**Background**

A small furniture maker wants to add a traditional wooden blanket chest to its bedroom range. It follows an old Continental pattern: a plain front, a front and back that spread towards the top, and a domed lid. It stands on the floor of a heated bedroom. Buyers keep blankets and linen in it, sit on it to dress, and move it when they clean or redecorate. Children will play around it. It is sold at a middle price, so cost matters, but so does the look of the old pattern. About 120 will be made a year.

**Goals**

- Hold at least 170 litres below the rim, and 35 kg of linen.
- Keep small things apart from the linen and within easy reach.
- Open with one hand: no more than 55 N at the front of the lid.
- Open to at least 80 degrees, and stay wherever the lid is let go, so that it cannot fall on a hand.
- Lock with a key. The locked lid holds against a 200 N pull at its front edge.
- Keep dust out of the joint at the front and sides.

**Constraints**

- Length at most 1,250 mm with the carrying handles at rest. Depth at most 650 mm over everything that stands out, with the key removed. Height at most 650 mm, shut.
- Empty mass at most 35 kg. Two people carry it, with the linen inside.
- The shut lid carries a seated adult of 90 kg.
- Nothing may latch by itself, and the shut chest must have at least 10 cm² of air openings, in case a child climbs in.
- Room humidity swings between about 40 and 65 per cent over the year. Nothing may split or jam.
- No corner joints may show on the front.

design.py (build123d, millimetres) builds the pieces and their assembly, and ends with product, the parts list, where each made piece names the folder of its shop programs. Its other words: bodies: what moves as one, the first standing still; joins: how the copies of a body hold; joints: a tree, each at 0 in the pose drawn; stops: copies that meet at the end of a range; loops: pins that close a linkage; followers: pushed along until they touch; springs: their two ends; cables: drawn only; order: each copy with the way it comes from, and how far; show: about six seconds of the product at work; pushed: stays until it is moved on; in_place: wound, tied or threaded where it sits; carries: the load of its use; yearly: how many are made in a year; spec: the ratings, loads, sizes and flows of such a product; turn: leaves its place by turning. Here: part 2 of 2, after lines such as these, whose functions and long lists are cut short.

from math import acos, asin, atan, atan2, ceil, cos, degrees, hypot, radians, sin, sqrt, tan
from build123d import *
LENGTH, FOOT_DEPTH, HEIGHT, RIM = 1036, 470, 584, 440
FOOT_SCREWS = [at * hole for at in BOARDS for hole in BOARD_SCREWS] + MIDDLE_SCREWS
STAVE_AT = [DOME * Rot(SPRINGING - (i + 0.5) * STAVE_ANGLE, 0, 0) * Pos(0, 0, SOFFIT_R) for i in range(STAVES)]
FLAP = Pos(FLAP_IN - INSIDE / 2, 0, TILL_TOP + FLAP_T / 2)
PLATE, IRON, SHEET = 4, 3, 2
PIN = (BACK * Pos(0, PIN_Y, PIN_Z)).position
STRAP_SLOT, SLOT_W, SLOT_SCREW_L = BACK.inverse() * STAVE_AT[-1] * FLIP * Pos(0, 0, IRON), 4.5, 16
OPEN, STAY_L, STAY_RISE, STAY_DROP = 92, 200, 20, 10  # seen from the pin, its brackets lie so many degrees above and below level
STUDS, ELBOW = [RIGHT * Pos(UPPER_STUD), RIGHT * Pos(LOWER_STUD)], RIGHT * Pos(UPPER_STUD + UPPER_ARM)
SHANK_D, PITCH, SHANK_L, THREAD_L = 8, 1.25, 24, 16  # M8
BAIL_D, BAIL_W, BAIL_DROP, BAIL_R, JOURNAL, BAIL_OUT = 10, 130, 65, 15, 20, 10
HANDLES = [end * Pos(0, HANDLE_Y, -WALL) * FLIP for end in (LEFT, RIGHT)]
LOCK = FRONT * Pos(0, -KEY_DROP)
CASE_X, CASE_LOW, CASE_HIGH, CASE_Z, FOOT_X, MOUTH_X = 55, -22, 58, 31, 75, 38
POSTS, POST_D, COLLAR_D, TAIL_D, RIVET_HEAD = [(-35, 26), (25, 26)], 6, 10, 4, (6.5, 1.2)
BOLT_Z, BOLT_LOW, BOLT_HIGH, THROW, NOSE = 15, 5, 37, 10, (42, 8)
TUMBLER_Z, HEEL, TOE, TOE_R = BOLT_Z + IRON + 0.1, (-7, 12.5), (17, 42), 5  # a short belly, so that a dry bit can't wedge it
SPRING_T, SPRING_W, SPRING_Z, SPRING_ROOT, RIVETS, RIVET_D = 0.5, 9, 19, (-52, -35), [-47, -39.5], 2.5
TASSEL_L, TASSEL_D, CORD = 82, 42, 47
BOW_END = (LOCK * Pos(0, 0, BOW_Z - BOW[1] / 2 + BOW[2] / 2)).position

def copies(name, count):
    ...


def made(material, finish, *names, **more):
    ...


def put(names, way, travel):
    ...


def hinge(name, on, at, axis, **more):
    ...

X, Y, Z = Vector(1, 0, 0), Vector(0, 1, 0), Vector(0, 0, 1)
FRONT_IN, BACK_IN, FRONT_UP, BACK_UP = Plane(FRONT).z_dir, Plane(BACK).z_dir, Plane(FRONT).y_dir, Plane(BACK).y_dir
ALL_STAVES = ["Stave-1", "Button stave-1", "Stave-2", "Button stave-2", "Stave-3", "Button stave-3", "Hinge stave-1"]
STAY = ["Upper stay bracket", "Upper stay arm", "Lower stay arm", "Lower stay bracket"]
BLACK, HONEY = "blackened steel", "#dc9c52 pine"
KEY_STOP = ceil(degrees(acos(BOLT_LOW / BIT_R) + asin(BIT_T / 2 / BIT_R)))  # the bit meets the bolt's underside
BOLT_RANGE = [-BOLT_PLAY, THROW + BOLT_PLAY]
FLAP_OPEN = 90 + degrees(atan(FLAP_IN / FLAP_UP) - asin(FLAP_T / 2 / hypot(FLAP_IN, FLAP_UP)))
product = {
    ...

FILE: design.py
    "pieces": {
        **made("pine", HONEY, "Back", "Front", "Left end", "Right end", "Bottom board", "Middle board", "Front rail",
               "Back rail", "Left arch", "Right arch", "Stave", "Button stave", "Hinge stave", "Front lip", "Side lip"),
        **made("beech", "beech", "Button"),
        **made("pine", "pine", "Till side", "Till floor", "Till lid"),
        **made("walnut", "#5a382a walnut", "Knob"),
        **made("mild steel S235", BLACK, "Hinge strap", "Hinge leaf", "Heel", "Backplate", "Bail", "Sleeve", "Bolt", "Keeper"),
        **made("mild steel S235", BLACK, "Hinge pin", "Lock post", "Key pin", set=True),
        **made("mild steel S235", BLACK, "Ward", "Tumbler lug", folder="stump", set=True),
        **made("mild steel S235", BLACK, "Pommel", threads=[
            {"male": True, "d": SHANK_D, "pitch": PITCH, "from": [0, 0, -SHANK_L], "to": [0, 0, THREAD_L - SHANK_L]}]),
        **made("steel DC01", BLACK, "Lock plate", "Lock case", "Tumbler", "Escutcheon"),
        **made("cast steel", BLACK, "Key"),
        **made("spring steel", BLACK, "Leaf spring", flexible=True),
        **{name: {"bought": "WOOD 4x20", "finish": BLACK} for name in ("Rail screw", "Leaf screw", "Heel screw", "Stay screw", "Keeper screw")},
        **{name: {"bought": "folding lid stay 200, spring-balanced with friction brake, for lids of 20 to 26 N m", "material": "steel", "finish": BLACK}
           for name in STAY},
        "Till dowel": {"bought": "plain dowel 6 x 30", "material": "beech", "finish": "beech"},
        "Button screw": {"bought": "WOOD 4x30", "finish": BLACK},
        "Stave screw": {"bought": "round-head wood screw 4 x 16", "material": "steel", "finish": BLACK,
                        "threads": [{"male": True, "d": 4, "pitch": -1.8, "from": [0, 0, 0], "to": [0, 0, -SLOT_SCREW_L]}]},
        "Leaf rivet": {"bought": "RIVET 5x24.2", "finish": BLACK},
        "Rove": {"bought": "large washer ISO 7093, 5.3 x 15 x 1.2", "material": "steel", "finish": BLACK},
        "Lock screw": {"bought": "WOOD 3x20", "finish": BLACK},
        "Spring rivet": {"bought": "RIVET 2.5x2.5"},
        "Bolt washer": {"bought": "ISO7089 M6"},
        "Washer": {"bought": "large washer ISO 7093, 8.4 x 24 x 2", "material": "steel", "finish": "zinc steel"},
        "Nut": {"bought": "ISO7040 M8"},
        "Bottom screw": {"bought": "WOOD 3x35"},
        "Escutcheon pin": {"bought": "round-head nail 1.6 x 15", "material": "steel", "finish": BLACK},
        "Tassel": {"bought": "key tassel 80 on a cord loop", "material": "fabric", "finish": "#f0e8e0 fabric", "grams": 12},
    },
    "bodies": {
        "body": ["Back-1"],
        "lid": ["Front rail-1", "Back rail-1", "Left arch-1", "Right arch-1", *ALL_STAVES, *copies("Button", 6), *copies("Button screw", 6),
                "Front lip-1", *copies("Side lip", 2), "Knob-1", *copies("Hinge strap", 2), *copies("Rail screw", 8),
                *copies("Stave screw", 2), "Keeper-1", *copies("Keeper screw", 4), "Upper stay bracket-1", *copies("Stay screw", 4)],
        "upper arm": ["Upper stay arm-1"], "lower arm": ["Lower stay arm-1"], "till": ["Till lid-1", *copies("Till dowel", 2)],
        "left handle": ["Bail-1"], "right handle": ["Bail-2"],
        "key": ["Key-1"], "bolt": ["Bolt-1"], "tumbler": ["Tumbler-1", "Tumbler lug-1"], "tassel": ["Tassel-1"],
    },
    "joins": [
        *[[a, b, "glue"] for a in ("Front-1", "Back-1") for b in ("Left end-1", "Right end-1", "Till side-1")],
        *[[a, b, "glue"] for a in ("Front rail-1", "Back rail-1") for b in ("Left arch-1", "Right arch-1")],
        *[[a, b, "glue"] for a, b in zip(["Front rail-1", *ALL_STAVES], ALL_STAVES)],
        ["Stave-1", "Left arch-1", "glue"], ["Stave-1", "Right arch-1", "glue"],
        *[[a, "Till lid-1", "glue"] for a in copies("Till dowel", 2)],
        ["Till floor-1", "Till side-1", "glue"], ["Knob-1", "Front rail-1", "glue"], ["Front lip-1", "Front rail-1", "glue"],
        ["Side lip-1", "Left arch-1", "glue"], ["Side lip-2", "Right arch-1", "glue"],
        *[[a, "Lock case-1", "stake"] for a in (*copies("Lock post", 2), "Key pin-1")],
        *[[f"Hinge pin-{i}", f"Hinge leaf-{i}", "stake"] for i in (1, 2)],
        *[[a, "Lock plate-1", "stake"] for a in copies("Ward", 2)], ["Tumbler lug-1", "Tumbler-1", "stake"],
        *[[a, "Front-1", "press"] for a in copies("Escutcheon pin", 2)],  # nails, driven into pilot holes
    ],
    "joints": [
        hinge("lid", "body", PIN, -X, range=[0, OPEN], holds_by=["Upper stay arm-1", "Lower stay arm-1"]),
        hinge("upper arm", "lid", STUDS[0].position, X),
        hinge("lower arm", "body", STUDS[1].position, -X),
        hinge("till", "body", FLAP.position, -Y, range=[0, FLAP_OPEN], after={"lid": OPEN}),
        *[hinge(name, "body", (at * Pos(0, 0, PLATE + BAIL_OUT)).position, axis, range=[0, 90], slack=True, holds_by="hand")
          for name, at, axis in zip(("left handle", "right handle"), HANDLES, (Y, -Y))],
        # With its bit down, at -90 (open) or 270 (locked), the key also pulls out
        hinge("key", "body", LOCK.position, -FRONT_IN, range=[KEY_STOP - 270, 450 - KEY_STOP]),
        hinge("tumbler", "body", (LOCK * Pos(POSTS[0])).position, FRONT_IN, range=[0, 11]),  # as far as the bit can lift it
        {"name": "bolt", "type": "slide", "on": "body", "moves": "bolt", "at": list(LOCK.position), "axis": list(-X), "range": BOLT_RANGE},
        # The tassel swings on a loop of fixed length, which can only go slack
        {"name": "tassel", "type": "cord", "on": "key", "moves": "tassel", "at": list(BOW_END), "axis": list(-Z), "range": [-20, 0]},
    ],
    "loops": [{"between": ["upper arm", "lower arm"], "at": list(ELBOW.position), "axis": list(X)}],
    "stops": [
        {"joint": "lid", "at": 0, "between": ["Front rail-1", "Front-1"]},
        {"joint": "lid", "at": OPEN, "between": ["Upper stay arm-1", "Lower stay arm-1"]},
        {"joint": "till", "at": 0, "between": ["Till lid-1", "Till side-1"]},
        {"joint": "till", "at": FLAP_OPEN, "between": ["Till lid-1", "Left end-1"]},
        {"joint": "left handle", "at": 90, "between": ["Bail-1", "Backplate-1"]},
        {"joint": "right handle", "at": 90, "between": ["Bail-2", "Backplate-2"]},
        *[{"joint": "bolt", "at": at, "between": ["Bolt-1", "Lock post-1"]} for at in BOLT_RANGE],
    ],
    "followers": [{"joint": "tumbler", "between": ["Tumbler-1", "Key-1"], "toward": -1},
                  {"joint": "bolt", "between": ["Bolt-1", "Key-1"], "pushed": True}],
    "springs": [{"copy": "Leaf spring-1", "from": ["body", list((LOCK * Pos(RIVETS[1], CASE_HIGH, SPRING_Z)).position)],
                 "to": ["tumbler", list((LOCK * Pos(TOE[0] - TOE_R + 1.5, TOE[1], TUMBLER_Z + 1)).position)]}],
    "cables": [{"d": 3, "finish": "#d8b878 fabric",
                "through": [["key", list(BOW_END), list(-Z)], ["tassel", list(BOW_END - Z * CORD), list(-Z)]]}],
    "order": [
        {"put": ["Back-1"]},
        put("Till side-1", -Y, 30), put("Till floor-1", -Y, 30),
        {"group": "till lid", "steps": [{"put": ["Till lid-1"]}, put("Till dowel-1", -Y, 30), put("Till dowel-2", Y, 30)]},
        put("@till lid", -Y, 30), put("Front-1", -Y, 30), put("Left end-1", -X, 30), put("Right end-1", X, 30),
        # The carcass is cleaned off, sanded and varnished before its ironwork goes on
        *[step for i, out in ((1, -X), (2, X)) for step in (
            put(f"Backplate-{i}", out, 30),
            {"group": f"handle {i}", "steps": [{"put": [f"Bail-{i}"]}] + [
                {"put": [f"Pommel-{2 * i - k}"], "path": [list(Y * out.X * side * -27), list(Z * 40)]} for k, side in ((1, -1), (0, 1))]},
            put(f"@handle {i}", out, 50),
            put(f"Washer-{2 * i - 1}, Washer-{2 * i}", -out, 30), put(f"Nut-{2 * i - 1}, Nut-{2 * i}", -out, 30))],
        {"group": "lock", "steps": [
            {"put": ["Lock case-1"]}, put("Leaf spring-1", -FRONT_IN, 30), put(copies("Spring rivet", 2), FRONT_UP, 15),
            put("Lock post-1, Lock post-2, Key pin-1", -FRONT_IN, 40),
            {"group": "tumbler", "steps": [{"put": ["Tumbler-1"]}, put("Tumbler lug-1", -FRONT_IN, 10)]},
            put("@tumbler", -FRONT_IN, 30), put("Bolt washer-1", -FRONT_IN, 30), put("Bolt-1", -FRONT_IN, 30),
            put(copies("Sleeve", 2), -FRONT_IN, 30),
            {"group": "cap", "steps": [{"put": ["Lock plate-1"]}, put(copies("Ward", 2), FRONT_IN, 10)]}, put("@cap", -FRONT_IN, 30)]},
        {"group": "lid", "steps": [
            {"put": ["Back rail-1", "Front rail-1"]}, put("Left arch-1", -X, 30), put("Right arch-1", X, 30),
            {"group": "dome", "steps": [{"put": ALL_STAVES[:1]}, *[put(name, Y, 20) for name in ALL_STAVES[1:]]]},  # cramped in a cradle
            put("@dome", Z, 80),
            *[put(copies("Button", 6)[i::2], way, 20) for i, way in enumerate((X, -X))],
            *[put(copies("Button screw", 6)[2 * i:2 * i + 2], -Plane(at).z_dir, 40) for i, at in enumerate(STAVE_AT[1::2])],
            put("Front lip-1", -Y, 20), put("Side lip-1", -X, 20), put("Side lip-2", X, 20), put("Knob-1", -FRONT_IN, 30),
            # The lid is faired, sanded and varnished before its ironwork goes on
            put("Keeper-1", FRONT_IN, 30), put(copies("Keeper screw", 4), FRONT_IN, 30),
            *[{"group": f"hinge {i}", "steps": [{"put": [f"Hinge strap-{i}"]}, put(f"Hinge leaf-{i}", -BACK_IN, 30),
                                                put(f"Hinge pin-{i}", X, 80)]} for i in (1, 2)],
            put("@hinge 1", -BACK_UP, 150), put("@hinge 2", -BACK_UP, 150),
            put([f"Rail screw-{i}" for i in (3, 4, 7, 8)], -Z, 30), put([f"Rail screw-{i}" for i in (1, 2, 5, 6)], BACK_IN, 30),
            put(copies("Stave screw", 2), -Plane(STAVE_AT[-1]).z_dir, 30)]},
        put("@lid", BACK_UP, 150), put(copies("Leaf screw", 4), -BACK_IN, 30),
        put(copies("Rove", 2), BACK_IN, 80), put(copies("Leaf rivet", 2), -BACK_IN, 40),
        {"put": ["@lock"], "path": [list(FRONT_UP * -60), list(FRONT_IN * 50), list(Z * -400)]}, put(copies("Lock screw", 4), FRONT_IN, 30),
        put([f"{name}-1" for name in STAY], -X, 40), put(copies("Stay screw", 8), -X, 80),
        put("Middle board-1", -Z, 30), put("Bottom board-1", -Y, 30), put("Bottom board-2", Y, 30),
        put(copies("Bottom screw", len(FOOT_SCREWS)), -Z, 50),
        put(copies("Heel", 2), Y, 30), put(copies("Heel screw", 8), -BACK_IN, 30),
        put("Escutcheon-1", -FRONT_IN, 20), put(copies("Escutcheon pin", 2), -FRONT_IN, 20),
        {**put("Key-1", -FRONT_IN, 60), "turn": {"at": list(LOCK.position), "axis": list(-FRONT_IN), "angle": -90}},
        {"put": ["Tassel-1"], "in_place": "tied"},
    ],
    "show": [{"move": {"key": 270}, "seconds": 1}, {"move": {"key": 0}, "seconds": 1}, {"move": {"lid": OPEN}, "seconds": 1.5},
             {"move": {"till": 90, "right handle": 90}, "seconds": 0.7}, {"move": {"till": 0, "right handle": 0}, "seconds": 0.6},
             {"move": {"lid": 0}, "seconds": 1.2}],
    "carries": [{"on": ["Middle board-1", *copies("Bottom board", 2)], "newtons": 400}, {"on": ALL_STAVES[2:5], "newtons": 1000}],  # linen, a sitter
    "spec": {"size": [None, None, HEIGHT], "grams": 30400,
             "work": [{"drive": "key", "by": "finger", "out": "bolt", "travel": THROW, "newtons": 10}],
             "loads": [{"joint": "right handle", "newtons": 345}]},  # each handle takes half of a chest with 40 kg of linen in it
}
